**Kick-off: 11-DOF dexterous hand for small humanoid robots**

Our robots of 1.1 to 1.4 m height need a five-finger right hand with eleven joints, for handling tools, bags and household objects. We expect to build 500 a year, at a works cost of no more than €2,500 each.

**What it must do**
- Bend each finger on its own, from straight until its tip has turned at least 150°. Closing takes no more than 0.6 s unloaded.
- Bend the thumb, and separately swing it at least 90°, from the plane of the palm to face the fingers.
- Grip with 50 N, shared by the five digits at the middle of their pads.
- Carry a 5 kg bag by its handle over the four bent fingers, arm hanging, and survive 15 kg.
- Keep its grip when the emergency stop cuts the supply.
- Last a million grips.

**Size and mass**
- At most 175 mm from wrist end face to longest fingertip.
- At most 85 mm across the four straight fingers.
- At most 420 g.

**What it joins**
- The forearm socket takes a spigot of 34.5 mm diameter, 7 mm long. Four radial M2 screws at 90° hold it, 3 mm from its end face. The forearm has no room for any part of the hand.
- A four-pin JST XHP-4 plug comes in through the end face, with CAN-FD and the supply: 24 V nominal, 12 to 48 V, at most 2.5 A and 45 W.
- People nearby must see a blue status light from all round the wrist.

**Surroundings**
Indoors, IP30. The gripping faces must hold smooth objects without marking them.

Processes and suppliers are open. Please come back with a layout, a torque budget for each motion, and an honest list of what still has to be tested.

## Design

## Six motions, eleven joints

The brief asks for six independent motions: four fingers that bend, a thumb that bends and a thumb that swings. The other five joints can follow. The inner finger segments are only 25.5 to 34 mm long, so a motor in each is hopeless anyway.

The hook's limit is 15 × 9.81 / 4 = 37 N a finger. With a handle 15 mm from the knuckle that is 0.56 N m. If it slides to the middle joint of the longest finger, it is 1.26 N m, held at rest.

| Choice | Taken | Alternative | Why it loses |
|---|---|---|---|
| Number of motors | six, with links to the other joints | eleven | five more add 5 × 16.2 = 81 g, and 379 g becomes 460 g |
| Finger drive | worm at the knuckle | screw and push rod on a 6 mm lever | its stroke of 2 × 6 × sin 40° = 7.7 mm moves the motor back into the room for the plugs, and a brake behind it further still |
| Holding without current | worm, backed by a small brake | spur or bevel gears with a brake | that brake carries the whole load; either way, six brakes add length behind the motors, where the plugs lie, and cost |
| Joint angle | Hall sensors in the motor, zero found on a stop | encoder at each driven joint | six more sensors, with wires into moving joints |
| Metal pieces | milled and turned | die cast | 500 hands don't repay the dies, and the bearing bores need machining anyway |

## Fitting the motors into a palm

The knuckles stand about 17.7 mm apart, which leaves room for 12 mm motors side by side. Each motor ends 42.5 mm behind its knuckle, about 42 to 46 mm above the wrist's end face. The thumb's swing motor lies across the heel, with its top at 32 mm. The finger motors' plugs fill the space between.

The thumb's bending motor sits in the thumb. The swing axis stands well forward, so that this motor stays clear of the palm pad's opening. All six drives are the same, which serves the cost aim.

## What each motion needs

The linked joint turns with the driven one, so a force on the pad loads the motor twice. For the straight middle finger, 10 N needs 10 × (57.7 + 1.06 × 23.7) mm = 0.83 N m. The factor 1.06 is the link's ratio in that pose. The others follow in the same way.

| Motion | Needed for 10 N, N m |
|---|---|
| Index | 0.68 |
| Middle | 0.83 |
| Ring | 0.72 |
| Little | 0.54 |
| Thumb bend | 0.66 |
| Thumb swing, same force | 0.14 |

The motor gives 1.8 mN m an ampere. Through a 100:1 planetary head and a 17:1 worm stage, at an estimated 33% efficiency, 0.7 A gives 0.0018 × 0.7 × 1700 × 0.33 = 0.71 N m. At the 0.85 A limit it is about 0.85 N m. At 10 N the straight middle finger would therefore need nearly the whole peak, so it takes 8 N and the little finger 12 N. Once closed, worm and brake are to hold without current.

For speed, 160°/s takes 26.7 × 1700 = 45,300 rpm. At 9 V the motor reaches about 9 / 0.0018 = 5,000 rad/s, or 47,700 rpm, unloaded, so it will be slower under load.

## A wheel smaller than a fingernail

The wheel's pitch radius is 3.4 mm, so the peak puts 0.85 / 0.0034 = 250 N on its teeth. A tooth 0.9 mm high, 3.5 mm wide and about 0.84 mm thick at its root sees 6 × 250 × 0.9 / (3.5 × 0.84²) ≈ 550 MPa. Phosphor bronze would yield, and the knuckle has no room for a larger wheel. It becomes case-hardened steel, on a hardened worm with lapped flanks. Copper plating and MoS2 grease help the pair to run in.

The worm's closing thrust goes through a BA 3 thrust bearing, rated at 720 N static, into the motor's nose. A 683 ball bearing and a bronze bush guide the worm. A loose shim sets 0.05 mm of end play.

The wheel slides on a 3 mm hexagon, so no press fit stresses its rim. A 3.7 mm square key takes the torque from the shaft into the finger.

Backlash of 0.08 mm allows for error in the centre distance. At the knuckle it is 0.08 / 3.4 rad = 1.3°, and a torsion spring on the middle joint takes it up to one side.

## Curling the fingertip

A forked steel link runs from a fixed pivot, 6 mm from the knuckle on the palm side, to a pin behind the middle joint. It crosses the finger, so closing the knuckle by 80° curls the outer segment by a further 87° or more. The thumb's link does the same on its back, at nearly one to one.

## Materials and processes

| Pieces | Material | Process, and what it asks |
|---|---|---|
| Frame, worm housings, finger segments, thumb body, tip and yoke | aluminium 7075-T6 | milled; most inside corners have a radius of 1.05 mm or more, to suit a 2 mm cutter |
| Shells, wrist plate, lead clamp | aluminium 6061-T6 | milled; the valleys between finger roots are 2.1 mm wide for the same cutter |
| Wrist flange | aluminium 6061-T6 | turned, then milled |
| Worms | stainless 420 | turned, threaded, hardened, ground, lapped |
| Worm wheels | 16MnCr5 | turned, hobbed, case-hardened, copper-plated |
| Drive shafts, link pins | stainless 420 | turned, hardened, ground |
| Plain pivots and their screws | stainless 303 | turned |
| Bushes, link eyes | phosphor bronze | turned |
| Links | 42CrMo4 | milled |
| Finger springs | stainless 301 | 0.5 mm wire, coiled |
| Finger, thumb and palm pads, bellows | silicone | moulded; the palm pad needs a slide, the bellows a mandrel |
| Light ring | polycarbonate | die-cut from sheet |
| Thermal pad | silicone | die-cut from sheet |
| Two boards | FR4 | etched, reflowed |

Only the soft pieces get moulds. Motors, ball bearings, shims, connectors, dowels and standard screws are bought.

## Wires that don't cross the fingers

The fingers hold no wires. Each motor has one seven-wire lead with a service loop. Only the thumb's lead moves, and a clamp on the frame keeps that movement from its plug.

The wrist board takes the supply in, and twelve lamps on it shine into the bore of the light ring. The main board makes 9 V for the motors, and passes its heat to the frame through a 1 mm pad squeezed to 0.8 mm.

## Building and opening it

1. Set worm, bearings and motor together, and screw them into the housing as one cartridge.
2. Mesh the wheel on a setting pin. The drive shaft pushes that pin out as it goes in.
3. Screw the wrist plate and the finished fingers to the frame, then fit pad and main board.
4. Clamp the thumb's lead, screw the thumb on, and plug in the motors.
5. Add the wrist and the shells, then bond palm pad and bellows.

With the shells off and its plug pulled, each finger comes off as a unit with two screws. The bonded palm pad covers the shell's screws, so opening the hand costs a pad.

## Check against the brief

| Target | Verdict |
|---|---|
| 175 mm long | open until the brakes and the slip clutches or springs are chosen; 159 mm without them leaves 175 − 159 = 16 mm by which the palm can grow to take them |
| 85 mm across the fingers | met, about 75 mm |
| 420 g | open until the brakes and the slip clutches or springs are chosen; 379 g without them leaves 420 − 379 = 41 g for them, for the soft facings and for a longer palm |
| Fingertip turns 150° | met, 167° on the little finger, the least |
| Thumb swings 90° | met, 100°; it also bends, by 30° at its base and about as much at its tip |
| Closing in 0.6 s | to be tested; 80° / 160°/s = 0.5 s |
| 50 N grip | to be tested; at 10 N the straight middle finger would have 0.02 N m to spare before joint friction, which takes about 250 × 0.1 × 0.0015 = 0.04 N m in the knuckle's bushes alone. The firmware therefore asks 8 N of this finger and 12 N of the little one, which need 0.8 × 0.83 = 0.66 and 1.2 × 0.54 = 0.65 N m; the ring finger's 0.72 N m is then the most |
| 5 kg and 15 kg hook | to be tested; at the worst place 1.26 / 0.0034 = 370 N on a 720 N bearing, and 550 × 370 / 250 = 810 MPa at the root of a wheel's tooth, to be checked first against the strength of the hardened steel |
| Grip kept without supply | missed until the brakes are in, as the worm alone could creep; then to be tested |
| A million grips | to be tested on one finger first; the fatigue of the wheel's teeth has to be calculated before that, as their 550 MPa leaves out the notch at the root |
| 45 W, 12 to 48 V | to be tested; six motors take 6 × 6.3 = 38 W, the rest is for losses and for holding the brakes open; under 18 V, 2.5 A gives less than 45 W and the motors share it |
| IP30 | to be tested; the finger joints are open, and any gap that lets a 2.5 mm probe in needs a cover |
| Socket and plug | sizes met: spigot 34.5 × 7 mm, four M2 threads at 90°, 3 mm from the end face, and a four-pin XH header behind it; the socket's tolerance must still be asked for, to set the fit |
| Status light | to be tested; the ring's rim shows all round the wrist |
| Surfaces that hold without marking | open; the fingertips and palm have silicone pads, but the inner segments, on which a handle lies, are bare anodised aluminium and need a soft facing; then to be tested |
| €2,500 | not costed, and quotes for gearmotors, brakes and milled pieces are needed before release; like drives, no metal dies and no joint encoders serve it, six brakes and the slip clutches or springs count against it |

The weak spots are known:
- **Gearhead speed.** 45,300 rpm is above the usual continuous input speed, so the supplier must agree to short strokes.
- **Self-locking.** The worm's lead angle is 5.7° against a friction angle of about 6.9°. Vibration could make it creep, and a bag or tool could then drop after an emergency stop. Each motor needs a small brake that closes when the supply goes; its torque, its wires, and the room for it among the plugs and at the palm pad's opening, behind the thumb's motor, have to be worked out. The model below still lacks these brakes, and it can't be released until they are in.
- **No clutch.** A blow on the tip of the straight middle finger reaches the thrust bearing's rating at 720 × 3.4 / (70.7 + 1.06 × 36.7) = 22 N. The wheel's teeth would then see 550 × 720 / 250 = 1,580 MPa, and may break sooner. A slip clutch or a spring in the drive, and the room for it, must be worked out before release; the model has neither.

design.py (build123d, millimetres) builds the pieces and their assembly, and ends with product, the parts list, where each made piece names the folder of its shop programs. Its other words: bodies: what moves as one, the first standing still; joins: how the copies of a body hold; joints: a tree, each at 0 in the pose drawn; loops: pins that close a linkage; couples: gears, screws, belts and cables; springs: their two ends; cables: drawn only; order: each copy with the way it comes from, and how far; show: about six seconds of the product at work; stands: false if it is held, hung or bolted down; mounted: what a wall, door or bench holds; slings: cloth or cord fast to two bodies; bends: pressed aside as the other moves; part_of: the larger machine; yearly: how many are made in a year; spec: the ratings, loads, sizes and flows of such a product; drives: what moves each axis; tools: tool points with their payload; tolerances: datums, sizes and fits that matter, by piece. Part 1 of 3:

FILE: design.py
"""Five-finger right hand with eleven joints and six worm drives. z runs to the fingertips, x to the thumb, y to the back of the hand."""
import math
from bisect import bisect
from collections import namedtuple
from functools import cache
from itertools import accumulate

from build123d import *


CUT, KEEP = Mode.SUBTRACT, Mode.INTERSECT
PLAY = 0.03  # running fits, taken off the shaft
PRESS = 0.025  # press fits, added to the shaft
PRESS_STEEL = 0.016  # the same for ground shafts in steel
GAP = 0.15  # between faces that pass each other
LEAD, SHORT_LEAD = 0.3, 0.1  # lead-in chamfer of bores and shafts, and of seats under 1 long
SIDES = (-1, 1)
FAR = 60  # reaches through any piece
PITCH = {1.6: 0.35, 2: 0.4, 2.5: 0.45, 9: 0.5}  # of each thread, by its diameter
CLEAR = {1.6: 1.8, 2: 2.2, 2.5: 2.7}  # clearance holes
HEAD_SEAT = {1.6: 3.5, 2: 4.2, 2.5: 5}  # counterbores for cap screws

# Worm stage, the same at all six drives. Its frame: x on the wheel's axis, z along the motor, y toward the worm
MODULE, TEETH, PRESSURE_ANGLE = 0.4, 17, 25
BACKLASH = 0.08  # taken from the worm's thread; it allows 0.07 of error in the centre distance
WORM_PITCH_D, WORM_Y = 4, 5.5
WORM_LEAD = math.pi * MODULE
LEAD_ANGLE = math.degrees(math.atan(MODULE / WORM_PITCH_D))
WHEEL_PITCH_R = MODULE * TEETH / 2
WORM_D, WORM_ROOT_D = WORM_PITCH_D + 2 * MODULE, WORM_PITCH_D - 2.5 * MODULE
WORM_COLLAR_Z, WORM_COLLAR_H = -5, 1
WORM_TIP_D, WORM_TIP_Z = 2, 3.6
WORM_BORE_D, WORM_BORE_Z, FLANGE_H = 5.1, 2.3, 0.4
WORM_BUSH_D, WORM_BUSH_FLANGE_D = 2.8, 3.8
WORM_BUSH_PRESS = 0.016  # r6, a light press for the thin wall round that bush
SHIM_D, SHIM_T, WORM_END_PLAY = 3, 0.2, 0.05  # the shim lies loose on the worm's tip, and is chosen from 0.1 to 0.3 to give that play
SHIM_Z = WORM_BORE_Z - FLANGE_H - WORM_END_PLAY - SHIM_T
WORM_THREAD = (-2.4, SHIM_Z)
WHEEL_SLOT_W, WHEEL_ROOM, WHEEL_CHAMFER, WHEEL_MOUTH_D = 4.1, 4.25, 0.5, 3.6
WHEEL_D, WHEEL_W, WHEEL_HUB_D, WHEEL_HUB_W = 7.9, 3.5, 5.2, WHEEL_SLOT_W - 2 * PLAY  # the slot's walls guide the hub
THROAT_R, WRAP_W = WORM_PITCH_D / 2 - MODULE, 2.2  # the teeth wrap round the worm over that width, and their gaps run straight on from there
THRUST_D, THRUST_SHAFT_D, THRUST_BORE, THRUST_W, THRUST_WASHER = 8, 7.8, 3.2, 3.5, 1  # BA 3
THRUST_Z = WORM_COLLAR_Z - THRUST_W
THRUST_ROOM_D, THRUST_ROOM_Z = THRUST_D + 0.2, WORM_COLLAR_Z + 0.1
BEARING_D, BEARING_BORE, BEARING_W, BEARING_RING_D = 7, 3, 3, 4.3  # 683
WORM_JOURNAL_D = 3.005  # k5
BEARING_Z = THRUST_Z - 0.25 - BEARING_W
MOTOR_D, MOTOR_L, MOTOR_CAP_CHAMFER = 12, 18, 0.8  # a 1218 brushless motor, with its sensors inside
GEARHEAD_D, GEARHEAD_L, NOSE_D, NOSE_L = 10, 16, 9, 2.8
MOTOR_GAP = 0.2  # round the gearmotor
PILOT_D, PILOT_L, PILOT_SEAT_L, PILOT_PLAY = 9.1, 0.6, 0.8, 0.01  # a plain land at the nose's root centres the worm's bearing
MOTOR_Z = THRUST_Z - NOSE_L
MOTOR_FRONT = THRUST_Z - GEARHEAD_L
MOTOR_END = MOTOR_FRONT - MOTOR_L
HOUSING_END = MOTOR_Z
NOSE_THREAD_L = NOSE_L + 0.4
TANG_W, TANG_L, OUTPUT_D = 1.2, 1.5, 2.8
TANG_CLEAR = 0.4  # at the tang's shoulder and tip and under the ball bearing, so that no thrust reaches the gearhead

# Pivots
PIVOT_D = 3
# A drive shaft steps down from a square key over a wide journal and a hexagon to a plain end
KEY_W, KEY_D, KEY_CORNER_R, WIDE_D, HEX_D, END_HOLE_D = 3.7, 5, 0.2, 3.5, 3.4, 2.95
WHEEL_HEX, HEX_PLAY = 3, 0.01  # across flats; the wheel is a push fit, and its rim bears no press
SHAFT_HEX = WHEEL_HEX - HEX_PLAY
TIP_HEX = SHAFT_HEX - 0.015  # the thumb's tip is pressed on
HEAD_D, SMALL_HEAD_D, HEAD_H, HEAD_PLAY, HEAD_FLAT = 5.4, 4.1, 0.7, 0.2, 0.3
SCREW_D, SCREW_L, SCREW_LAND = 1.6, 3.6, 0.8
LAND_SEAT_D, LAND_SEAT_L = 1.65, SCREW_LAND + 0.2  # in a pivot's end, for the plain land of its screw
STAR_D, STAR_ROOT_D, STAR_DEPTH = 1.45, 1.05, 0.45  # six-lobe recess T5
BUSH_D, BUSH_L, KNUCKLE_BUSH_L, FLANGE_D, FLANGE_SUNK = 4, 1.4, 3.2, 5, 0.3
WIDE_BUSH_D, WIDE_FLANGE_D = 4.3, 5.4
BUSH_CLOSING = 0.02  # what a bush's bore loses as it is pressed in
LINK_PIVOT_D, DOWEL_D, DOWEL_RUN_ON = 2.5, 2, 0.7
DOWEL_SLIP = 2.02  # for ISO 2338 m6 dowels, which are set with retaining compound on one side and slide into the other
LINK_PIN_D, LINK_PIN_L, LINK_PIN_FREE = DOWEL_D + PRESS_STEEL, 6, 2.05  # s6, pressed dry into 2 H7; the hole that turns on it
END_PLAY = 0.1
HOMING = 2  # each drive finds its zero on a stop, so many degrees before its range

# Fingers: knuckle, turn about z, fan about y, lean to the palm, lengths of the two segments
Finger = namedtuple("Finger", "at turn fan lean inner outer")
FINGERS = {
    "Index": Finger((26.4, 5.1, 84.8), -8, 6.9, 6, 28.5, 33.3),
    "Middle": Finger((8.8, 6, 89), -2, 2.7, 8.2, 34, 36.7),
    "Ring": Finger((-9, 6.9, 88.3), 3, -2.1, 3.8, 30.5, 33.9),
    "Little": Finger((-26.7, 5.9, 84.1), 10, -7.2, 5.3, 25.5, 28.2),
}
FINGER_RANGE = 80
DRIVE_TILT = 10  # between the straight finger and its motor
HOUSING_HALF, DOME_R, DOME_EDGE_R = 5.4, 8, 3.2
HOUSING_BACK = [(HOUSING_END, 10.6), (-7.2, 10.6), (-4, 9.8), (0, DOME_R)]  # z, y
HOUSING_FRONT = -8.4
WORM_WINDOW, WORM_WINDOW_Y = (-1.75, 1.75, -2.6, WORM_BORE_Z), 7.25  # for greasing, under the finger's back; it ends where the bush's seat begins
LINK_FOOT = (-4.3, -4.2)  # the link's fixed pivot in the housing: y, z
LINK_TIP = (2.8, -4.7)  # its pin in the outer segment
LINK_POCKET_W, LINK_POCKET_Z, LINK_POCKET_Y = 7, -7, -1.6
FORK_W, LINK_W, LINK_LUG_R, LINK_END_R, LINK_END_W = 6.4, 2.2, 2.05, 1.8, 3.3
EYE_W, EYE_D, EYE_HUB_D, EYE_HUB_L = 3.9, 3.9, 3.2, 0.5
FORK_SLOT_W, FORK_FACE_Y, FORK_RIB_Z = EYE_W + 0.1, -1.55, (2.4, 5.4)  # the legs run out on the link's face as two ribs
LINK_LUG_SHIFT = 0.15  # of the lug from its hole, away from the wheel
FOOT_Y, FOOT_T, FOOT_W, FOOT_END = -2.9, 3.2, 9, -22.5
FOOT_SCREWS, FOOT_DOWEL = [(-2.5, -16.5), (2.5, -16.5)], (0, -20.2)  # x, z
CHEEK_X, KNUCKLE_HEAD_X, MIDDLE_HEAD_X = HOUSING_HALF + GAP, 6.9, 5.2
KNUCKLE_CHEEK_R, MIDDLE_CHEEK_R = 3.8, 4
TONGUE_HALF, LUG_HALF = 3.7, 3
SPRING_POCKET_W, SPRING_POCKET_Z = 5, 4.4
SPRING_WIRE, SPRING_R, SPRING_COILS, SPRING_PITCH, SPRING_LEGS, SPRING_HOLE_D, SPRING_PRELOAD = 0.5, 2.4, 6, 0.64, (9.6, 6.6), 1.1, 15
SPRING_HALF = SPRING_COILS * SPRING_PITCH / 2
SPRING_HOLE_Y = -SPRING_R - (SPRING_HOLE_D - SPRING_WIRE) / 2 + PLAY  # each leg bears on the back of its hole
WINDOW_TOP, WAY_R = 10.2, 2.55
TAIL_Y, TAIL_Z = 7.1, -2.9  # end of the outer segment's tail, which is the finger's homing stop
TAIL_EAR, TAIL_EAR_Y, TAIL_BEVEL = 1.4, 4.7, (7.5, -0.6)  # the tail runs out in two ears, so long and down to that y; it is bevelled from that y and z
LINK_SLOT_Y = 5.3
NAIL_DEPTH = 0.35
PAD_START, WHORL = 7.3, 13  # the whorl lies so far from the tip
RIDGE_PITCH, RIDGE_GAP, RIDGE_H = 1, 0.35, 0.13


def inner_rows(length):
    """Skin of an inner segment: z, half width, front, back, widest line, fullness of front and back."""
    return [(-5, 7.5, -5.5, 9.2, 0.5, 4, 2.8), (2, 7.3, -5.5, 8.9, 0.5, 4, 2.8), (9, 6.9, -5.5, 8.55, 0.5, 4, 2.8), (15, 6.5, -4.7, 8.2, 0.5, 4, 2.8),
            (length - 6, 6, -4.3, 7.7, 0.5, 4, 2.9), (length + 5, 5.6, -4, 7.2, 0.5, 4, 3)]


def outer_rows(length):
    """Skin of an outer segment with its pad; the last rows count from the tip."""
    tip = [(-15.5, 5.7, -5.3, 5.5, 0.6), (-13, 5.7, -6.2, 5, 0.2), (-10.5, 5.7, -7.1, 3.8, -0.3), (-7, 5.6, -7.9, 2.8, -1.1), (-4, 5.2, -7.7, 1.5, -2),
           (-2, 4.4, -6.7, 0.2, -2.6), (-0.7, 3.1, -5.2, -1.1, -2.9), (-0.15, 1.7, -4.1, -2.1, -3), (0, 0.5, -3.4, -2.7, -3.05)]
    return [(-8, 5.6, -3.9, 7.6, 1, 3.4, 2.8), (0, 5.7, -4, 7.3, 1, 3.4, 2.8), (7, 5.8, -4.5, 6.8, 1, 3, 2.7)] + [(length + z, *r, 2.5, 2.5) for z, *r in tip]


# Thumb. Its frame: origin on the tip's axis, x along that axis, z toward the tip, y to the nail
THUMB_AT, THUMB_ALONG, THUMB_ACROSS = (56.7, -43.7, 59.3), (0.6, -0.642, 0.498), (-0.6, -0.758, -0.254)
SWING_OPEN, SWING_SHUT, THUMB_RANGE = -40, 60, 30  # open, the thumb lies in the palm's plane
THUMB_DRIVE_TILT = 17
THUMB_MOTOR_BORES = [(MOTOR_D + 2 * MOTOR_GAP, MOTOR_FRONT + 0.5), (GEARHEAD_D + 2 * MOTOR_GAP, HOUSING_END)]  # diameter, z of the floor
THUMB_BASE, THUMB_LINK_FOOT, THUMB_LINK_TIP = (9.6, -40.5), (3.5, -42.2), (6.1, -1.8)  # y, z
THUMB_ROWS = [(-16.5, 8.7, -7.6, 9.8, 1.1, 2.2, 2.5), (-11, 8.7, -7.6, 9.8, 1.1, 2.2, 2.5), (-5, 8.9, -7.4, 9.8, 0.8, 2.5, 2.5), (5, 9.1, -7, 9.4, 0.3, 3, 2.5)]
THUMB_TIP_ROWS = [(-5, 8.9, -8, 9.8, 0.3, 2.8, 2.5), (0, 9, -8.3, 9.4, 0, 2.8, 2.5), (5, 9.1, -8.5, 8.2, -0.5, 2.6, 2.3), (10, 9, -8.4, 6.3, -0.7, 2.4, 2.3), (15, 8.4, -7.6, 4.8, -0.5, 2.3, 2.3),
                  (19, 7.3, -6.2, 4, -0.2, 2.3, 2.3), (22, 5.8, -4.4, 3, 0, 2.2, 2.2), (24.2, 3.6, -2.3, 1.9, 0, 2.1, 2.1), (25, 1.8, -1, 1, 0, 2, 2), (25.2, 0.5, -0.3, 0.3, 0, 2, 2)]
THUMB_BOSS_HALF, THUMB_ARM_X, THUMB_LUG_X, THUMB_CHEEK_X, THUMB_HEAD_X = 3.2, 4.7, 6.3, 6.75, 9.1
THUMB_CHEEK_R, THUMB_SLOT_Z, THUMB_GROOVE_Y = 4.2, -4.6, 7.9
THUMB_RIB_Y, THUMB_RIB_Z = 7.05, (-10, -13)  # the link's two ribs: their lower face, and where they run out
THUMB_TONGUE_Z, THUMB_WINDOW = -3.3, (-1.7, 1.7, -6.2, 0)  # end of the tip's tongue, and the window behind it in the link: x and z
THUMB_REAR_WINDOW, THUMB_LINK_CROWN, THUMB_LINK_BEVEL = (-3, 3, -11.2, -9), (-3.65, 13.4), 0.5  # x and z; y of its centre and radius
THRUST_WINDOW = (-1.7, 1.7, -9, -6)  # for greasing, under the link
THUMB_ROOT_FACE, THUMB_NOTCH = [(-3.4, 1.8), (-6.6, 4.2), (-12, 8.25)], (3, -4, 3.9)  # under the pad: y, z; the notch in it: diameter, y, z of its end
THUMB_PIN_HOLE_D, THUMB_PIN_SEAT_L, HARD_COAT = 2.3, 1.3, 0.025
YOKE_HALF, YOKE_FIN_HALF, BASE_CHEEK_X = 3.3, 1.3, 5.05
# The swing's axis stands so far forward that the thumb's motor stays clear of the pad's mouth; its own motor slants back to the frame
SWING_AT, SWING_SKEW = (24, -15, 26), 12
SWING_NOSE_R, YOKE_CHEEK_R, YOKE_CHEEK_X, YOKE_WEB = 4.6, 4.2, 7.3, (4.9, 7.9)
YOKE_WING, YOKE_LEG_ROOM = [(3, YOKE_CHEEK_R), (-2, 8), (-CHEEK_X, 8)], 2.5  # of the web, to the head: x, y; round the link's pin
YOKE_BEVEL = [(YOKE_CHEEK_X, 2), (CHEEK_X, YOKE_WEB[1])]  # clears the bellows: x, z
SWING_STOP = (4, 7.6)  # land of the housing on which the web finds its zero: y
EAR_T, EAR_END, EAR_Z, EAR_SCREWS, EAR_DOWEL = 3, -12.8, -0.4, [(-10.3, -6.7), (-10.3, -2.4)], (-6.9, -4.8)  # x, z

# Bellows, ring by ring: centre, heading, tilt, half width, half height
ROOT_RING = (24, -11.4, 34.1, -36, -1.5, 16.3, 20.8)
FOLDS = [((27.4, -16.3, 35.4, -36.5, 4.5, 16.3, 19.4), (32.2, -20.4, 37.3, -39.5, 9.5, 15, 18.1)),
         ((36.3, -24, 40.9, -38, 13.5, 15.5, 16), (39.4, -27.1, 42.6, -40.5, 19.5, 14.3, 15.1)),
         ((43.8, -29.9, 46.6, -43, 22.5, 12.2, 13.4), (46.2, -33.5, 48.3, -46.5, 26.5, 11.6, 12.8))]
CUFF_Z, CUFF_GRIP, ROOT_DEPTH, FOLD_DEPTH, BELLOWS_WALL, BELLOWS_FULLNESS = (-15.3, -11.6), 0.18, 1.5, 2.2, 0.9, 2.3
# The mound under it: depth below the root ring, half widths to palm and back, bottom, top
MOUND_ROWS = [(-21, -14.5, 9, -12, 22), (-16, -16.2, 13.5, -17, 25.5), (-11.5, -16.6, 16, -20.6, 25), (-7.5, -16.6, 16.6, -21.5, 23.4), (-3.5, -16.4, 16.5, -21.2, 21.8), (0, -16.3, 16.3, -20.8, 20.8)]
THENAR = (12, 45, 10, 11, 3.8)  # swell of the palm round the mound: x, z, width, height, rise

# Wrist
SPIGOT_D, SPIGOT_L, COLLAR_D, RING_Z, RING_H = 34.5, 7, 37, 10.6, 1
PALM_Z = RING_Z + RING_H
RADIAL_Z, RADIAL_DEPTH = 3, 4
WRIST_PCD, NOTCH_W, NOTCH_H = 29, 5, 2
WRIST_ROOM_D, POST_D, POST_H, PLATE_THREAD_L = 26, 4, 0.6, 3.6  # four posts pass through the light ring and locate the plate
INLET_POCKET, INLET_FLOOR, INLET_WINDOW = (-7.4, 7.4, -10.6, 10.6), 1.2, (13.2, 6.8)
WRIST_BOARD_D, WRIST_BOARD_HOLES, BOARD_T = 25.4, [(-9.2, 2.6), (9.2, 2.6)], 1
WRIST_BOARD_Z = RING_Z - BOARD_T  # so that its lamps look into the edge of the light ring
PLATE_D, PLATE_SHIFT, PLATE_T = 34.5, -0.15, 3.6  # its rim is shifted in y to meet the palm pad
PLATE_NARROW_D, PLATE_NARROW_FROM = 32.4, 230  # where the palm shell reaches down beside it
PLATE_SCREWS, PLATE_DOWEL, PLATE_WINDOW = [(-6, 5), (6, 5), (-9, -1), (9, -1)], (0, 5), (-6.2, 6.2, -12, 1.8)
PLATE_DOWEL_L, PLATE_DOWEL_DRILLED = 2.35, 2.9  # blind, so that the dowel can't reach the wrist board
WRIST_HEADER_Y = -1.8  # back of the side-entry header of the supply lead

# Palm: z, left, right, widest line, front at left, middle and right, back at the sides and middle, fullness of front and back, valleys on front and back, their width
PALM_ROWS = [
    (10, -18.3, 18.3, 0, -18.4, -18.4, -18.4, 18.4, 18.4, 2, 2, 0, 0, 3),
    (12, -18.6, 18.6, 0, -18.5, -18.5, -18.5, 18.5, 18.5, 2, 2, 0, 0, 3),
    (18, -23, 22, 1, -16, -18.3, -19.5, 18.5, 18.5, 2.05, 2.15, 0, 0, 3),
    (26, -27.6, 25.5, 2.5, -11.5, -16.4, -19.5, 18.3, 18.3, 2.2, 2.35, 0, 0, 3),
    (34, -30.5, 28.6, 3.5, -9, -14, -17.5, 18.2, 18.2, 2.5, 2.55, 0, 0, 3),
    (42, -32.4, 31.3, 4.3, -7.6, -11.4, -14.5, 18, 18.2, 2.9, 2.8, 0, 0, 3),
    (50, -33.8, 33, 4.8, -7, -9.2, -11, 17.9, 18.7, 3.3, 3.1, 0, 0.15, 3),
    (58, -34.6, 33.8, 5, -6.6, -8, -8.7, 18.1, 19.3, 3.7, 3.6, 0, 0.8, 2.8),
    (66, -34.8, 34.1, 5, -6.3, -7.1, -7.3, 18.5, 19.9, 4.1, 4.2, 0, 1.9, 2.5),
    (72, -34.5, 34.1, 5, -5.8, -6.5, -6.5, 18.6, 20.1, 4.5, 4.6, 0.3, 3.2, 2.1),
    (76, -34.4, 34, 5, -5.1, -5.6, -5.9, 18.1, 20.1, 5.2, 5.1, 1.6, 5, 1.8),
    (80, -34.6, 34.2, 5, -4.2, -4.5, -5.1, 17.3, 19.6, 5.8, 5.6, 3.6, 6.5, 1.6),
    (84, -34.9, 34.5, 5, -3.2, -3.4, -3.9, 16.1, 18.7, 5.8, 6, 4, 6.5, 1.6),
    (88, -35.2, 34.8, 5, -2.2, -2.4, -2.7, 14.4, 17.3, 5.8, 6, 3.6, 5.5, 1.6),
    (94, -35.4, 35, 5, -1.4, -1.4, -1.4, 12, 14.6, 5.8, 6, 3, 4.2, 1.6),
]
VALLEYS = [(-17.2, 2.1, 77.7), (0, 2.1, 80.5), (17.2, 2.1, 78.3)]  # x, width and bottom of each gap; they take a 2 mm cutter
PARTING_Y, SHELL_WALL, PAD_T, PALM_WALL, ROOM_TOP = 5.2, 1.2, 1, 1, 72.5
PAD_SEAM, GLUE_LINE = 0.3, 0.08
PAD_HEM_W, PAD_HEM_T = 0.7, 0.35  # the pad's edge on the thumb's side is thin, to clear the round corner of its seat
PAD_TOP = [(-40, 70.6), (-31, 71.1), (-24, 72.3), (-17, 74), (-9, 76.5), (-1, 76.4), (7, 77.3), (12, 76.3), (17, 74.3), (24, 73.4), (30, 71.4), (40, 67)]  # x, z
PAD_THUMB_EDGE = [(-1.5, 10), (1.5, 13), (6, 20), (9.6, 32), (11, 45), (9.3, 54), (PARTING_Y, 60.5)]  # y, z
PAD_LIP_W, PAD_LIP_INSIDE = 2.4, [(17.8, 15.4), (20, 19), (22, 25), (24.3, 32), (27.1, 40), (29.2, 47), (31.1, 53), (31.7, 56.7)]  # lip of the back shell under that edge: x, z
PALM_LINES = [[(-32, 58), (-18, 59.8), (-4, 64.6), (11, 73.8)], [(-27, 32), (-15, 46), (0, 57.8), (14, 65), (29, 68.2)], [(-15, 15.5), (-11.5, 30), (-5, 46), (7, 58.3), (29, 63.7)]]  # x, z
DOT_R, DOT_H, LINE_R, LINE_H = 0.55, 0.4, 0.55, 0.3
# Fields of dots: the two curves that bound each, its rows, and the steps along a row
DOT_FIELDS = [([(-31, 59), (-18, 60.8), (-5, 65.2), (7, 71.6)], [(-31, 70.6), (-18, 72), (-8, 75), (5, 75)], 6, 14),
              ([(-31, 57), (-18, 58.6), (-4, 63.2), (12, 72.5)], [(-28.5, 35), (-16, 46.4), (0, 59), (24, 68.4)], 7, 13),
              ([(-25.5, 31), (-14.5, 44.6), (0, 56.6), (29, 67)], [(-17, 17), (-12.8, 30), (-6, 46.5), (7, 59.4), (29, 64.8)], 4, 17),
              ([(-13, 15.5), (-10, 30), (-3.8, 45), (7.5, 57), (29, 62.4)], [(5.5, 15.5), (6.5, 30), (7, 43), (14, 54), (29, 58.5)], 7, 19)]

# Frame and main board
FRAME_Z = PALM_Z + PLATE_T
SWING_CHANNEL_Y, SWING_CHANNEL_X, SWING_DOWEL_L = 3.8, 12, 3.2  # floor and end of the channel for the swing's motor; its dowel's hole
FRAME_FRONT, FRAME_PLATE_Y, FRAME_BACK, BEAM_FRONT, BEAM_Z = -0.6, 2.2, 8.2, -2.2, 62
RIB_X, RIB_W, BEAM_BACK, FOOT_FRONT, FOOT_HALF, FOOT_SEAT_Y = 15.6, 3.6, 3.2, -3.5, 15.3, -4.7
BOARD_Y, PAD_SQUEEZED = -1.4, 0.8
BOARD_TOP, BOARD_TAB_HALF, BOARD_TAB_TOP = 61.4, 12.4, 65.8  # the tab lies in a pocket of the frame's beam
BOARD_OUTLINE = [(x, z, 1) for x, z in ((-25, 32.2), (12.2, 32.2), (12.2, 49), (27.2, 49), (27.2, BOARD_TOP), (BOARD_TAB_HALF, BOARD_TOP), (BOARD_TAB_HALF, BOARD_TAB_TOP),
                                        (-BOARD_TAB_HALF, BOARD_TAB_TOP), (-BOARD_TAB_HALF, BOARD_TOP), (-25, BOARD_TOP))]
BOARD_HOLES = [(-22.3, 35), (-22.3, 58.6), (18.3, 52)]
PLUG_AT = {"Ring": (-7.9, 40.1), "Middle": (6.6, 40.1), "Little": (-7.9, 34.9), "Index": (6.6, 34.9), "Swing": (6.4, 40.1), "Thumb": (6.4, 45.4)}  # the fingers' on the board's back
SUPPLY_PLUG_AT = (5.8, 34.8)
HEEL_SCREW_Z = 17.5
BACK_SCREWS = [(-RIB_X, 65), (RIB_X, 65), (-13, HEEL_SCREW_Z), (13, HEEL_SCREW_Z)]
BACK_SEAT_Y, BACK_BOSS_D, SHELL_THREAD_L, PALM_SEAT_T, BOARD_THREAD_L, EAR_THREAD_L, FOOT_DOWEL_L = 1.2, 3.8, 3.6, 1.6, 5.4, 4, 3.8
PALM_SCREWS = [(-RIB_X, 68.2, BEAM_FRONT), (RIB_X, 68.2, BEAM_FRONT), (-5.5, HEEL_SCREW_Z, FOOT_FRONT), (5.5, HEEL_SCREW_Z, FOOT_FRONT)]  # x, z, and the face they meet
BOSS_D, HEEL_BOSS_D, BOSS_RIB = 5.4, 4.6, (-12, FRAME_Z + 0.1, 24)  # the rib under the lower bosses: y of its face, from z, to z
CONVERTER_WINDOW = (-24.4, -17, 37.6, 57)  # in the palm shell, over the tallest parts of the board
RIBBON_T = 0.6
CLAMP, CLAMP_T, CLAMP_SCREW, CLAMP_GROOVE, CLAMP_GAP = (17.5, 21.3, 39.6, 48.6), 3.4, (19.4, 41.9), (43.4, 47.8), 0.5  # of the thumb's lead: x and z
CLAMPED_Y, CLAMPED_Z = FRAME_FRONT - CLAMP_GAP / 2, sum(CLAMP_GROOVE) / 2
# Each motor's lead has a service loop, so that its plug can be lifted out and the wires take up the turn at which the motor seats
LEAD_WAYS = {"Index": [(19.2, 10.2, 38.2), (15.4, 12.6, 35.8), (9.6, 12.6, 34.9), (6.6, 8.6, 34.9)], "Middle": [(6.8, 11, 44.6), (6.7, 13.8, 41.8), (6.6, 12.8, 38.6), (6.6, 8.6, 38.4)],
             "Ring": [(-7.6, 8.8, 43.8), (-7.8, 12.6, 41.6), (-7.9, 12, 38.4), (-7.9, 8, 38.2)], "Little": [(-19.2, 10.4, 37.7), (-15.6, 12.6, 35.6), (-10.9, 12.6, 34.9), (-7.9, 8.6, 34.9)],
             "Thumb": [(26, -13, 43), (27.2, -9, 40.8), (28.8, -5.2, 41.2), (28.2, -2.6, 43.2), (25.8, -1.2, 45),
                       *((x, CLAMPED_Y, CLAMPED_Z) for x in (22.6, 21, 19.4, 17.8, 16.4)), (14.4, -3.2, 45.5), (12.6, -8.6, 45.4), (9.2, -10.8, 45.4)],
             "Swing": [(-19.4, -1.2, 27.4), (-18.6, -4.2, 31), (-12, -6, 33.2), (-4, -8, 35.5), (1, -10.6, 39), (4.6, -11, 40.1)], "Supply": [(0, -10.4, 14.4), (0, -10.8, 22), (3.6, -11.8, 31)]}


# ---------------------------------------------------------------- sketches and lofts
def outline(points):
    """A face through corners (u, v), or (u, v, radius) where they are rounded."""
    if sum(a[0] * b[1] - a[1] * b[0] for a, b in zip(points, points[1:] + points[:1])) < 0:
        points = points[::-1]
    corners = []
    for before, point, after in zip(points[-1:] + points[:-1], points, points[1:] + points[:1]):
        at, radius = Vector(*point[:2]), point[2] if len(point) > 2 else 0
        back, on = (Vector(*before[:2]) - at).normalized(), (Vector(*after[:2]) - at).normalized()
        half = math.acos(max(-1, min(1, back.dot(on)))) / 2
        reach = radius / math.tan(half)
        corners.append((at + back * reach, at + (back + on).normalized() * (radius / math.sin(half) - radius), at + on * reach) if radius else (at,))
    edges = []
    for corner, following in zip(corners, corners[1:] + corners[:1]):
        if len(corner) == 3:
            edges.append(Edge.make_three_point_arc(*corner))
        if (corner[-1] - following[0]).length > 1e-6:
            edges.append(Edge.make_line(corner[-1], following[0]))
    return Face(Wire(edges))


def curved(curve, corners):
    """A face that runs along a spline and comes back over corners."""
    ends = [curve[-1], *corners, curve[0]]
    face = Face(Wire([Edge.make_spline([Vector(*p) for p in curve]), *(Edge.make_line(a, b) for a, b in zip(ends, ends[1:]))]))
    return face if face.normal_at().Z > 0 else -face


def rect(u0, u1, v0, v1, r=0):
    return outline([(u0, v0, r), (u1, v0, r), (u1, v1, r), (u0, v1, r)])


def disc(u, v, r):
    return Face(Wire.make_circle(r, Plane((u, v, 0))))


def flatted(d, flat):
    """A circle with one flat, which faces -v."""
    half = math.sqrt(d * d / 4 - flat * flat)
    return Face(Wire([Edge.make_three_point_arc((half, -flat), (0, d / 2), (-half, -flat)), Edge.make_line((-half, -flat), (half, -flat))]))


def hex_corners(across):
    """A hexagon, two of whose flats face +v and -v."""
    return [swung((across / math.sqrt(3), 0), 60 * k) for k in range(6)]


def key_hole():
    return rect(-KEY_W / 2, KEY_W / 2, -KEY_W / 2, KEY_W / 2, KEY_CORNER_R)


def side(face, x=0):
    """Lays a sketch in (y, z) at x; it extrudes toward +x."""
    return Plane.YZ.offset(x) * face


def front(face, y=0):
    """Lays a sketch in (x, z) at y; it extrudes toward -y."""
    return Plane.XZ.offset(-y) * face


def plan(face, z=0):
    return Plane.XY.offset(z) * face


def turned(profile, at=(0, 0, 0), way=(0, 0, 1)):
    """A solid of revolution from corners (diameter, length)."""
    return Plane(at, z_dir=way) * Solid.revolve(Plane.XZ * outline([(d / 2, z) for d, z in profile]), 360, Axis.Z)


def rod(d, at, way, length):
    return Solid.make_cylinder(d / 2, length, Plane(at, z_dir=way))


def bore(d, at, way, depth, lead=0):
    """Cuts a round hole from at, with a lead-in if it is a seat."""
    add(turned([(0, 0), (d + 2 * lead, 0), (d, lead), (d, depth), (0, depth)], at, way) if lead else rod(d, at, way, depth), mode=CUT)


def tap_drill(d):
    return d - PITCH[d]


def drilled_depth(d, depth):
    return depth + 2 * PITCH[d]


def drilled(d, at, way, depth):
    """Cuts a blind hole that ends in the drill's point."""
    add(turned([(0, 0), (d, 0), (d, depth), (0, depth + d / 2 / math.tan(math.radians(70)))], at, way), mode=CUT)


def tapped(d, at, way, depth):
    """Cuts a blind tapped hole, with the thread at its major diameter."""
    drilled(tap_drill(d), at, way, drilled_depth(d, depth))
    bore(d, at, way, depth)


def even(rows, count, sizes=4):
    """Rows at even steps, on curves that pass through the given ones and never overshoot them."""
    steps = [math.hypot(b[0] - a[0], max(abs(v - u) for u, v in zip(a[1:sizes], b[1:sizes]))) for a, b in zip(rows, rows[1:])]
    rates = [[(v - u) / h for u, v in zip(a, b)] for a, b, h in zip(rows, rows[1:], steps)]
    slopes = [rates[0], *([2 * p * q / (p + q) if p * q > 0 else 0 for p, q in zip(a, b)] for a, b in zip(rates, rates[1:])), rates[-1]]
    starts, out = [0, *accumulate(steps)], []
    for i in range(count):
        s = i * starts[-1] / (count - 1)
        k = min(bisect(starts, s), len(steps)) - 1
        t, h = (s - starts[k]) / steps[k], steps[k]
        out.append([(1 + 2 * t) * (1 - t) ** 2 * a + t * (1 - t) ** 2 * h * p + t * t * (3 - 2 * t) * b + t * t * (t - 1) * h * q for a, b, p, q in zip(rows[k], rows[k + 1], slopes[k], slopes[k + 1])])
    return out


def spaced(points, count):
    """So many steps of one length along a chain of points."""
    run, out = [0, *accumulate(math.dist(a, b) for a, b in zip(points, points[1:]))], []
    for s in (run[-1] * k / count for k in range(count + 1)):
        i = min(bisect(run, s), len(points) - 1) - 1
        out.append(tuple(a + (b - a) * (s - run[i]) / (run[i + 1] - run[i]) for a, b in zip(points[i], points[i + 1])))
    return out


def oval(x0, x1, y0, y1, mid, full_front, full_back, count=24):
    """Points round a section, from the middle of its front. Fullness 2 is an ellipse, 6 nearly a rectangle."""
    fine = []
    for t in (math.pi * (k / 360 - 0.5) for k in range(721)):
        c, s = math.cos(t), math.sin(t)
        n, high = (full_back, y1 - mid) if s > 0 else (full_front, mid - y0)
        r = (abs(c) ** n + abs(s) ** n) ** (-1 / n)
        fine.append(((x0 + x1) / 2 + (x1 - x0) / 2 * r * c, mid + high * r * s))
    return spaced(fine, count)[:-1]


def lofted(rings, ruled=False):
    """A solid through closed rings of points."""
    return Solid.make_loft([Wire([Edge.make_spline([Vector(p) for p in ring], periodic=True, parameters=list(range(len(ring) + 1)))]) for ring in rings], ruled)


def rings_of(rows, count):
    return [[(x, y, z) for x, y in oval(-half, half, *rest)] for z, half, *rest in even(rows, count)]


def inset(rings, wall):
    """Level rings moved inward by one wall thickness, measured square to the skin."""
    out = []
    for k, ring in enumerate(rings):
        below, above, moved = rings[max(k - 1, 0)], rings[min(k + 1, len(rings) - 1)], []
        for i, p in enumerate(ring):
            along = Vector(ring[(i + 1) % len(ring)]) - Vector(ring[i - 1])
            inward, rise = Vector(-along.Y, along.X).normalized(), Vector(above[i]) - Vector(below[i])
            moved.append(tuple(Vector(p) + inward * wall * math.hypot(1, rise.dot(inward) / rise.Z)))
        out.append(moved)
    return out


def smaller(rows, by):
    """Rows of a rounded tip that lie so much under the given ones."""
    end, out = rows[-1][0], []
    for z, half, y0, y1, mid, *full in rows:
        less = min(by, (y1 - y0) / 6)
        out.append((z - by * max(0, 1 - (end - z) / 6), half - less, y0 + less, y1 - less, mid, *full))
    return out


def swung(point, degrees):
    """A point (y, z) turned about x; positive is toward the palm."""
    c, s = math.cos(math.radians(degrees)), math.sin(math.radians(degrees))
    return (point[0] * c - point[1] * s, point[0] * s + point[1] * c)


def spot(place, x=0, y=0, z=0):
    return (place * Pos(x, y, z)).position


def heading(place, x=0, y=0, z=0):
    return spot(place, x, y, z) - place.position


# ---------------------------------------------------------------- frames of the joints
def knuckle_frame(name):
    f = FINGERS[name]
    return Pos(f.at) * Rot(0, 0, f.turn) * Rot(0, f.fan, 0) * Rot(f.lean, 0, 0)


def middle_frame(name):
    return knuckle_frame(name) * Pos(0, 0, FINGERS[name].inner)


def drive_frame(name):
    return knuckle_frame(name) * Rot(-DRIVE_TILT, 0, 0)


THUMB = Plane(THUMB_AT, x_dir=Vector(THUMB_ALONG).cross(Vector(THUMB_ACROSS)).cross(Vector(THUMB_ALONG)), z_dir=THUMB_ALONG).location
THUMB_TILT = Rot(-THUMB_DRIVE_TILT, 0, 0)
SWING_SEAT = Plane(SWING_AT, x_dir=(0, 0, -1), z_dir=(1, 0, 0)).location
SWING = SWING_SEAT * Rot(SWING_SKEW, 0, 0)
YOKE_TURN = HOMING - SWING_OPEN
YOKE = SWING * Rot(YOKE_TURN, 0, 0)
DRIVES = {**{name: drive_frame(name) for name in FINGERS}, "Thumb": THUMB * THUMB_TILT, "Swing": SWING}
# How far the link that each wheel turns stands from its drive's frame
WHEEL_TURN = {**{name: DRIVE_TILT for name in FINGERS}, "Thumb": THUMB_DRIVE_TILT, "Swing": YOKE_TURN}


# ---------------------------------------------------------------- worm stage, pivots and bushes
def worm_groove(depth):
    """Half the width of the worm's groove, so far outside its pitch line."""
    return WORM_LEAD / 4 + BACKLASH / 2 + depth * math.tan(math.radians(PRESSURE_ANGLE))


def worm_profile():
    start, end = WORM_THREAD
    journal, tip, collar, core = WORM_JOURNAL_D, WORM_TIP_D - PLAY, WORM_COLLAR_Z + WORM_COLLAR_H, WORM_ROOT_D - 0.1
    return [(0, BEARING_Z), (journal - 2 * LEAD, BEARING_Z), (journal, BEARING_Z + LEAD), (journal, WORM_COLLAR_Z), (WORM_D, WORM_COLLAR_Z), (WORM_D, collar),
            (core, collar), (core, start), (WORM_D, start), (WORM_D, end - 0.35), (core, end), (tip, end), (tip, WORM_TIP_Z - LEAD), (tip - 2 * LEAD, WORM_TIP_Z), (0, WORM_TIP_Z)]


def make_worm():
    """Single-start, right-hand worm. Its groove passes +x at z = 0"""
    root, over = -1.25 * MODULE, MODULE + 0.05
    section = Plane.XZ * outline([(WORM_PITCH_D / 2 + h, way * worm_groove(h)) for h, way in ((root, -1), (over, -1), (over, 1), (root, 1))])
    groove = Solid.sweep(section, Wire([Edge.make_helix(WORM_LEAD, WORM_LEAD, WORM_PITCH_D / 2)]), is_frenet=True)
    with BuildPart() as worm:
        add(turned(worm_profile()))
        for turn in range(-3, 3):
            add(Pos(0, 0, turn * WORM_LEAD) * groove, mode=CUT)
        extrude(side(rect(-TANG_W / 2, TANG_W / 2, BEARING_Z - 1, BEARING_Z + TANG_L + TANG_CLEAR)), BEARING_BORE, both=True, mode=CUT)
    return worm.part


def wheel_shift(z):
    """Profile shift, in modules, at which the worm meets the wheel so far from its middle plane."""
    return (math.hypot(WORM_Y - WHEEL_PITCH_R, min(abs(z), WRAP_W / 2)) - WORM_PITCH_D / 2) / MODULE


def wheel_gap(z):
    """Section of one involute gap of the wheel, with a round root. In the middle plane it lies on +x."""
    pitch, shift, slope = WHEEL_PITCH_R, wheel_shift(z) * MODULE, math.tan(math.radians(PRESSURE_ANGLE))
    base, root, over = pitch * math.cos(math.radians(PRESSURE_ANGLE)), pitch + shift - 1.25 * MODULE, WHEEL_D / 2 + 0.15
    involute = lambda r: math.sqrt(max(r * r / base / base - 1, 0)) - math.acos(min(base / r, 1))
    half = lambda r: (WORM_LEAD / 4 - shift * slope) / pitch + involute(r) - involute(pitch)
    twist = math.atan2(z, WORM_Y - pitch) * WORM_LEAD / math.tau / pitch
    polar = lambda r, a: (r * math.cos(twist + a), r * math.sin(twist + a), z)
    radii = [root + 0.25 * MODULE + (over - root - 0.25 * MODULE) * k / 4 for k in range(5)]
    left, right = ([polar(r, way * half(r)) for r in radii] for way in SIDES)
    return Wire([Edge.make_three_point_arc(left[0], polar(root, 0), right[0]), Edge.make_spline(right), Edge.make_line(right[-1], left[-1]), Edge.make_spline(left[::-1])])


def make_worm_wheel():
    """Throated wheel of case-hardened steel, whose teeth wrap round the worm. Copper plating helps it to run in. It slides on the hexagon of its shaft."""
    hub, rim, edge = WHEEL_HUB_W / 2, WHEEL_W / 2, WHEEL_CHAMFER
    gap = Solid.make_loft([wheel_gap((rim + 0.02) * k / 5) for k in range(-5, 6)])
    with BuildPart() as wheel:
        half = [(WHEEL_MOUTH_D - 1, hub - 0.5), (WHEEL_MOUTH_D, hub), (WHEEL_HUB_D, hub), (WHEEL_HUB_D, rim), (WHEEL_D - 2 * edge, rim), (WHEEL_D, rim - edge)]
        add(turned(half + [(d, -z) for d, z in reversed(half)]))
        Torus(WORM_Y, THROAT_R, mode=CUT)
        add([Rot(0, 0, 360 * (k + 0.5) / TEETH) * gap for k in range(TEETH)], mode=CUT)
        extrude(outline(hex_corners(WHEEL_HEX)), WHEEL_HUB_W, both=True, mode=CUT)
    return wheel.part

def worm_room():
    """The bores of a worm stage as one solid, in the drive's frame: the motor's pilot and thread, room for the thrust bearing, worm chamber, bush seat."""
    end, core, thread_end, run_on = HOUSING_END, tap_drill(NOSE_D), HOUSING_END + NOSE_THREAD_L, HOUSING_END + drilled_depth(NOSE_D, NOSE_THREAD_L)
    return turned([(0, end), (PILOT_D, end), (PILOT_D, end + PILOT_SEAT_L), (NOSE_D, end + PILOT_SEAT_L), (NOSE_D, thread_end), (core, thread_end), (core, run_on), (THRUST_ROOM_D, run_on), (THRUST_ROOM_D, THRUST_ROOM_Z),
                   (WORM_BORE_D + 2 * LEAD, THRUST_ROOM_Z), (WORM_BORE_D, THRUST_ROOM_Z + LEAD), (WORM_BORE_D, WORM_BORE_Z), (WORM_BUSH_D, WORM_BORE_Z), (WORM_BUSH_D, DOME_R + 1), (0, DOME_R + 1)], (0, WORM_Y, 0))


def motor_room():
    """Trough round a motor, in the drive's frame, with ends that a ball mill leaves"""
    r, low, high = MOTOR_D / 2 + MOTOR_GAP, MOTOR_END - 1, MOTOR_FRONT + 1.5
    return Pos(0, WORM_Y, 0) * Solid.revolve(Plane.XZ * outline([(0, low), (r, low, 2.1), (r, high, 2.1), (0, high)]), 360, Axis.Z)


THUMB_BUSH_L = THUMB_HEAD_X - THUMB_CHEEK_X + FLANGE_H - END_PLAY / 2
# Bushes: bore, seat, length, flange. z = 0 is the flange's outer face
BUSHES = {
    "Knuckle bush": (PIVOT_D + BUSH_CLOSING, BUSH_D, KNUCKLE_BUSH_L, FLANGE_D),
    "Pivot bush": (PIVOT_D + BUSH_CLOSING, BUSH_D, BUSH_L, FLANGE_D),
    "Thumb bush": (PIVOT_D + BUSH_CLOSING, BUSH_D, THUMB_BUSH_L, FLANGE_D),
    "Wide bush": (WIDE_D + BUSH_CLOSING, WIDE_BUSH_D, THUMB_BUSH_L, WIDE_FLANGE_D),
    "Worm bush": (WORM_TIP_D + BUSH_CLOSING, WORM_BUSH_D, WORM_TIP_Z - WORM_BORE_Z + FLANGE_H, WORM_BUSH_FLANGE_D),
}


def bush_profile(name):
    hole, seat, length, flange = BUSHES[name]
    nose, outer = min(LEAD, (seat - hole) / 3), seat + (WORM_BUSH_PRESS if name == "Worm bush" else PRESS)
    return [(hole, 0), (flange, 0), (flange, FLANGE_H), (outer, FLANGE_H), (outer, length - nose), (outer - nose, length), (hole, length)]


def make_bush(name):
    with BuildPart() as bush:
        revolve(Plane.XZ * outline([(d / 2, z) for d, z in bush_profile(name)]), Axis.Z)
    return bush.part


def eye_profile():
    half = [(LINK_PIVOT_D, 0), (EYE_HUB_D, 0), (EYE_HUB_D, EYE_HUB_L), (EYE_D - 0.4, EYE_HUB_L), (EYE_D, EYE_HUB_L + 0.2)]
    return half + [(d, EYE_W - z) for d, z in reversed(half)]


def make_link_eye():
    """Bronze eye with a hub on each side, bonded between the legs of a forked link."""
    with BuildPart() as eye:
        revolve(Plane.XZ * outline([(d / 2, z) for d, z in eye_profile()]), Axis.Z)
    return eye.part


def star():
    """Corners of the six-lobe recess."""
    radii = [STAR_D / 2, STAR_D / 2 - 0.07, STAR_ROOT_D / 2, STAR_D / 2 - 0.07]
    return [(radii[k % 4] * math.cos(k * math.pi / 12), radii[k % 4] * math.sin(k * math.pi / 12)) for k in range(24)]


# Headed pivots: diameter, length under the head, head, length of the key under it, the stretch that is a hexagon, flat on the head
Pivot = namedtuple("Pivot", "d length head key seat head_flat")
PIVOTS = {
    "Knuckle shaft": Pivot(PIVOT_D, 2 * KNUCKLE_HEAD_X, HEAD_D, KNUCKLE_HEAD_X - CHEEK_X, (KNUCKLE_HEAD_X - WHEEL_SLOT_W / 2 - 0.3, KNUCKLE_HEAD_X + WHEEL_SLOT_W / 2), False),
    "Middle pivot": Pivot(PIVOT_D, 2 * MIDDLE_HEAD_X, HEAD_D, 0, None, True),
    "Link pivot": Pivot(LINK_PIVOT_D, 2 * (HOUSING_HALF - HEAD_H), SMALL_HEAD_D, 0, None, True),
    "Thumb shaft": Pivot(PIVOT_D, 2 * THUMB_HEAD_X + END_PLAY, SMALL_HEAD_D, 0, (THUMB_HEAD_X - THUMB_LUG_X, THUMB_HEAD_X + THUMB_LUG_X), False),
}
SCREW_HEADS = {"Pivot screw": HEAD_D, "Small pivot screw": SMALL_HEAD_D}
PIVOT_THREAD_L = SCREW_L + 0.6


def head_profile(d):
    return [(0, -HEAD_H), (d - 0.3, -HEAD_H), (d, 0.15 - HEAD_H), (d, 0)]


def pivot_profile(name, allowance=0):
    p = PIVOTS[name]
    shank, lead = p.d - PLAY + allowance, LEAD if p.d == PIVOT_D else 0.2
    wide = WIDE_D - PLAY + allowance if p.seat else shank
    key = [(KEY_D, 0), (KEY_D, p.key - LEAD), (KEY_D - 2 * LEAD, p.key), (wide, p.key)] if p.key else [(wide, 0)]
    seat = [(wide, p.seat[0]), (HEX_D, p.seat[0]), (HEX_D, p.seat[1] - LEAD), (shank, p.seat[1])] if p.seat else []
    return [*head_profile(p.head), *key, *seat, (shank, p.length - lead - allowance / 2), (p.d - PLAY - 2 * lead, p.length), (0, p.length)]


def pivot_flats(name):
    """Ground flats of a drive shaft: how many, size across, from, to. The key is a press fit"""
    p = PIVOTS[name]
    return [(4, KEY_W + PRESS_STEEL, 0, p.key)] * bool(p.key) + [(6, SHAFT_HEX, *p.seat)] if p.seat else []


def make_pivot(name, allowance=0):
    """A pivot along +z from the underside of its head, tapped for its screw. Two flats of its key and hexagon face along y."""
    p = PIVOTS[name]
    with BuildPart() as pivot:
        add(turned(pivot_profile(name, allowance)))
        extrude(plan(outline(star()), -HEAD_H), STAR_DEPTH, mode=CUT)
        tapped(SCREW_D, (0, 0, p.length), (0, 0, -1), PIVOT_THREAD_L)
        bore(LAND_SEAT_D, (0, 0, p.length), (0, 0, -1), LAND_SEAT_L)
        for count, across, start, end in pivot_flats(name):
            for k in range(count):
                extrude(Rot(0, 0, 360 * k / count) * plan(rect(-3, 3, (across + allowance) / 2, 3), start), end - start, mode=CUT)
        if p.head_flat:
            extrude(rect(-3, 3, -3, HEAD_FLAT - p.head / 2), -HEAD_H, mode=CUT)
    return pivot.part


def screw_profile(name):
    neck, relief = SCREW_D - 0.45, 2 * PITCH[SCREW_D]
    return [*head_profile(SCREW_HEADS[name]), (SCREW_D, 0), (SCREW_D, SCREW_LAND), (neck, SCREW_LAND), (neck, SCREW_LAND + relief), (SCREW_D, SCREW_LAND + relief), (SCREW_D, SCREW_L - 0.25), (SCREW_D - 0.5, SCREW_L), (0, SCREW_L)]


def make_pivot_screw(name):
    with BuildPart() as screw:
        add(turned(screw_profile(name)))
        extrude(plan(outline(star()), -HEAD_H), STAR_DEPTH, mode=CUT)
    return screw.part


DRIVE_BUSHES = ("Wide bush", "Knuckle bush")  # on -x and +x


def bush_seats(half, names=DRIVE_BUSHES, lead=LEAD):
    """Cuts the seats of two flanged bushes, from faces so far to each side."""
    for way, name in zip(SIDES, names):
        _, seat, _, flange = BUSHES[name]
        bore(flange + 0.2, (way * half, 0, 0), (-way, 0, 0), FLANGE_SUNK)
        bore(seat, (way * (half - FLANGE_SUNK), 0, 0), (-way, 0, 0), half - FLANGE_SUNK, lead)


def keyed_cheeks():
    """Cuts two cheeks for the knuckle shaft: a square hole for its key on -x and a round hole on +x, both press fits, and the seats of both heads."""
    extrude(side(key_hole(), -CHEEK_X + 0.1), -3, mode=CUT)
    bore(END_HOLE_D, (CHEEK_X - 0.1, 0, 0), (1, 0, 0), 3)
    for way in SIDES:
        bore(HEAD_D + HEAD_PLAY, (way * KNUCKLE_HEAD_X, 0, 0), (way, 0, 0), 2)


def gear_case(front_y, corner):
    """Body of a worm housing: a dome about the wheel's axis on a neck that widens to the motor."""
    h, r = HOUSING_HALF, DOME_EDGE_R
    neck = Solid.make_loft([plan(outline([(-h, front_y, corner), (h, front_y, corner), (h, y, r), (-h, y, r)]), z).outer_wire() for z, y in HOUSING_BACK], ruled=True)
    return neck.fuse(Solid.revolve(outline([(-h, 0), (h, 0), (h, DOME_R, r), (-h, DOME_R, r)]), 180, Axis.X))


def wheel_slot(top=WHEEL_ROOM):
    """Cuts the wheel's slot from the palm side, and the window where it meets the worm."""
    w = WHEEL_SLOT_W / 2
    extrude(front(rect(-w, w, -WHEEL_ROOM, top, 1.05), 3.6), FAR, mode=CUT)
    extrude(front(rect(-w, w, -2.2, 2.1, 1.05)), -WHEEL_ROOM, mode=CUT)


# ---------------------------------------------------------------- fingers
def make_knuckle_housing():
    """Carries a finger's drive, its knuckle and the fixed end of its link."""
    w, (foot_y, foot_z) = LINK_POCKET_W / 2, LINK_FOOT
    with BuildPart() as housing:
        add(gear_case(HOUSING_FRONT, 2.5))
        extrude(side(outline([(-12, -7.2), (HOUSING_FRONT, -7.2), (-5, 0.7), (-1.8, 9), (-12, 9)])), FAR, both=True, mode=CUT)
        extrude(side(outline([(-12, -5.5), (-12, -12), (-4.6, -12)])), FAR, both=True, mode=CUT)
        extrude(front(outline([(-FOOT_W / 2, HOUSING_END), (-FOOT_W / 2, FOOT_END, 1.5), (FOOT_W / 2, FOOT_END, 1.5), (FOOT_W / 2, HOUSING_END)]), FOOT_Y + FOOT_T), FOOT_T)
        pocket = outline([(-w, 12), (-w, LINK_POCKET_Z, 1.05), (w, LINK_POCKET_Z, 1.05), (w, 12)])
        extrude(front(pocket, -2.7), FAR, mode=CUT)
        extrude(front(rect(-w, w, LINK_POCKET_Z, -2, 1.05), LINK_POCKET_Y), FAR, mode=CUT)
        extrude(front(rect(-w, w, 2, 12, 1.05), LINK_POCKET_Y + 0.3), FAR, mode=CUT)
        wheel_slot()
        add(worm_room(), mode=CUT)
        extrude(front(rect(*WORM_WINDOW, 1.05), WORM_WINDOW_Y), -6, mode=CUT)
        bush_seats(HOUSING_HALF)
        bore(LINK_PIVOT_D, (-8, foot_y, foot_z), (1, 0, 0), 16)
        bore(SMALL_HEAD_D + HEAD_PLAY, (HOUSING_HALF - HEAD_H, foot_y, foot_z), (1, 0, 0), 2)
        extrude(side(Pos(foot_y, foot_z) * flatted(SMALL_HEAD_D + HEAD_PLAY, SMALL_HEAD_D / 2 - HEAD_FLAT + 0.05), HEAD_H - HOUSING_HALF), -2, mode=CUT)
        for x, z in FOOT_SCREWS:
            bore(2, (x, FOOT_Y, z), (0, 1, 0), FOOT_T)
        bore(DOWEL_SLIP, (FOOT_DOWEL[0], FOOT_Y, FOOT_DOWEL[1]), (0, 1, 0), FOOT_T, LEAD)
    return housing.part


KNUCKLE_SEAM = [(3.4, -KNUCKLE_CHEEK_R), (4.5, -0.2), (10, 2.9)]  # lower edge of an inner segment behind its pivot: y, z


def tail_outline(half, crest):
    """An outer segment's tail or its notch, seen from the back: hollow in the middle, between two round ears."""
    return outline([(-half, 8), (-half, crest - TAIL_EAR, 1.05), (-0.7, crest, 3), (0.7, crest, 3), (half, crest - TAIL_EAR, 1.05), (half, 8)])


def make_inner_segment(name):
    """Hollow first segment, forked at both ends."""
    length, c, t = FINGERS[name].inner, CHEEK_X, TONGUE_HALF + GAP
    low, bend, high = KNUCKLE_SEAM
    crest = swung((TAIL_Y, TAIL_Z), -HOMING)[1]
    with BuildPart() as segment:
        add(lofted(rings_of(inner_rows(length), 14)))
        extrude(side(outline([(-3, -KNUCKLE_CHEEK_R, 3.1), (*low, 3.6), (*bend, 2.1), high, (10, length - 2), (1.6, length + MIDDLE_CHEEK_R + 0.3, 4), (-3.6, length + MIDDLE_CHEEK_R - 0.4, 3),
                              (-4.8, length - 5), (-7, 12), (-6.2, 10), (-4.5, 2.5, 6)])), FAR, both=True, mode=KEEP)
        # Room for the knuckle housing, and the window over it
        extrude(plan(outline([(-c, -9), (c, -9), (c, 8.05, 3.2), (-c, 8.05, 3.2)]), 5.4), -12, mode=CUT)
        extrude(plan(outline([(-c, -9), (c, -9), (c, 6.9, 3.2), (-c, 6.9, 3.2)]), 7.7), -12, mode=CUT)
        extrude(front(outline([(-c, 0), (c, 0), (c, WINDOW_TOP, 3.8), (-c, WINDOW_TOP, 3.8)]), -2), 8, mode=CUT)
        # The link's way
        loft([plan(rect(-t, t, y, 6.2, WAY_R), z) for y, z in ((-6.4, 7), (-3.6, 14), (-1.3, min(length - 9, 20.5)), (-1.3, length))], ruled=True, mode=CUT)
        # Room for the outer segment's tongue, and the notch on whose crest its tail stops
        extrude(front(outline([(-t, length + 8), (-t, length - 7.3, 2.2), (t, length - 7.3, 2.2), (t, length + 8)]), 3), 12, mode=CUT)
        extrude(plan(rect(-t, t, -2, 6.5, 1.55), length - 4.8), 12, mode=CUT)
        extrude(plan(rect(-2.5, 2.5, 0, 6.8, 1.55), length - 4.4), 12, mode=CUT)
        extrude(front(Pos(0, length) * tail_outline(t, crest), 3), -8, mode=CUT)
        bore(SPRING_HOLE_D, (SPRING_HALF, SPRING_HOLE_Y, length - 6), (0, 0, -1), SPRING_LEGS[0] - 5.7)
        keyed_cheeks()
        bore(PIVOT_D, (-8, 0, length), (1, 0, 0), 16)
        bore(HEAD_D + HEAD_PLAY, (MIDDLE_HEAD_X, 0, length), (1, 0, 0), 2)
        extrude(side(Pos(0, length) * flatted(HEAD_D + HEAD_PLAY, HEAD_D / 2 - HEAD_FLAT + 0.05), -MIDDLE_HEAD_X), -2, mode=CUT)
    return segment.part


def pad_key(length):
    """Rib under a finger pad, which locates it"""
    return Solid.extrude(front(rect(-2, 2, PAD_START + 4.6, length - 12, 1.9), 4), (0, -5.6, 0))


def pad_zone(length):
    """Where a finger is rubber."""
    edge = outline([(-12, PAD_START), (2.2, PAD_START, 2.1), (0.8, length - 14, 30), (-2.4, length - 2.5, 10), (-4.6, length + 2), (-12, length + 2)])
    return Solid.extrude(side(edge, -12), (24, 0, 0)).cut(pad_key(length))


def nail_bed(rows, width, start, end):
    """What is taken from a tip's back to leave its nail: shallow in the middle, deeper along the sides."""
    nail = [(z - 0.2, half - 0.25, y0 - 1, y1 - NAIL_DEPTH, mid - 0.05, front_n, 2) for z, half, y0, y1, mid, front_n, _ in rows if half > 1]
    return Solid.extrude(front(rect(-width / 2, width / 2, start, end, width * 0.42), rows[-1][4] + 0.5), (0, 12, 0)).cut(lofted(rings_of(nail, 24)))
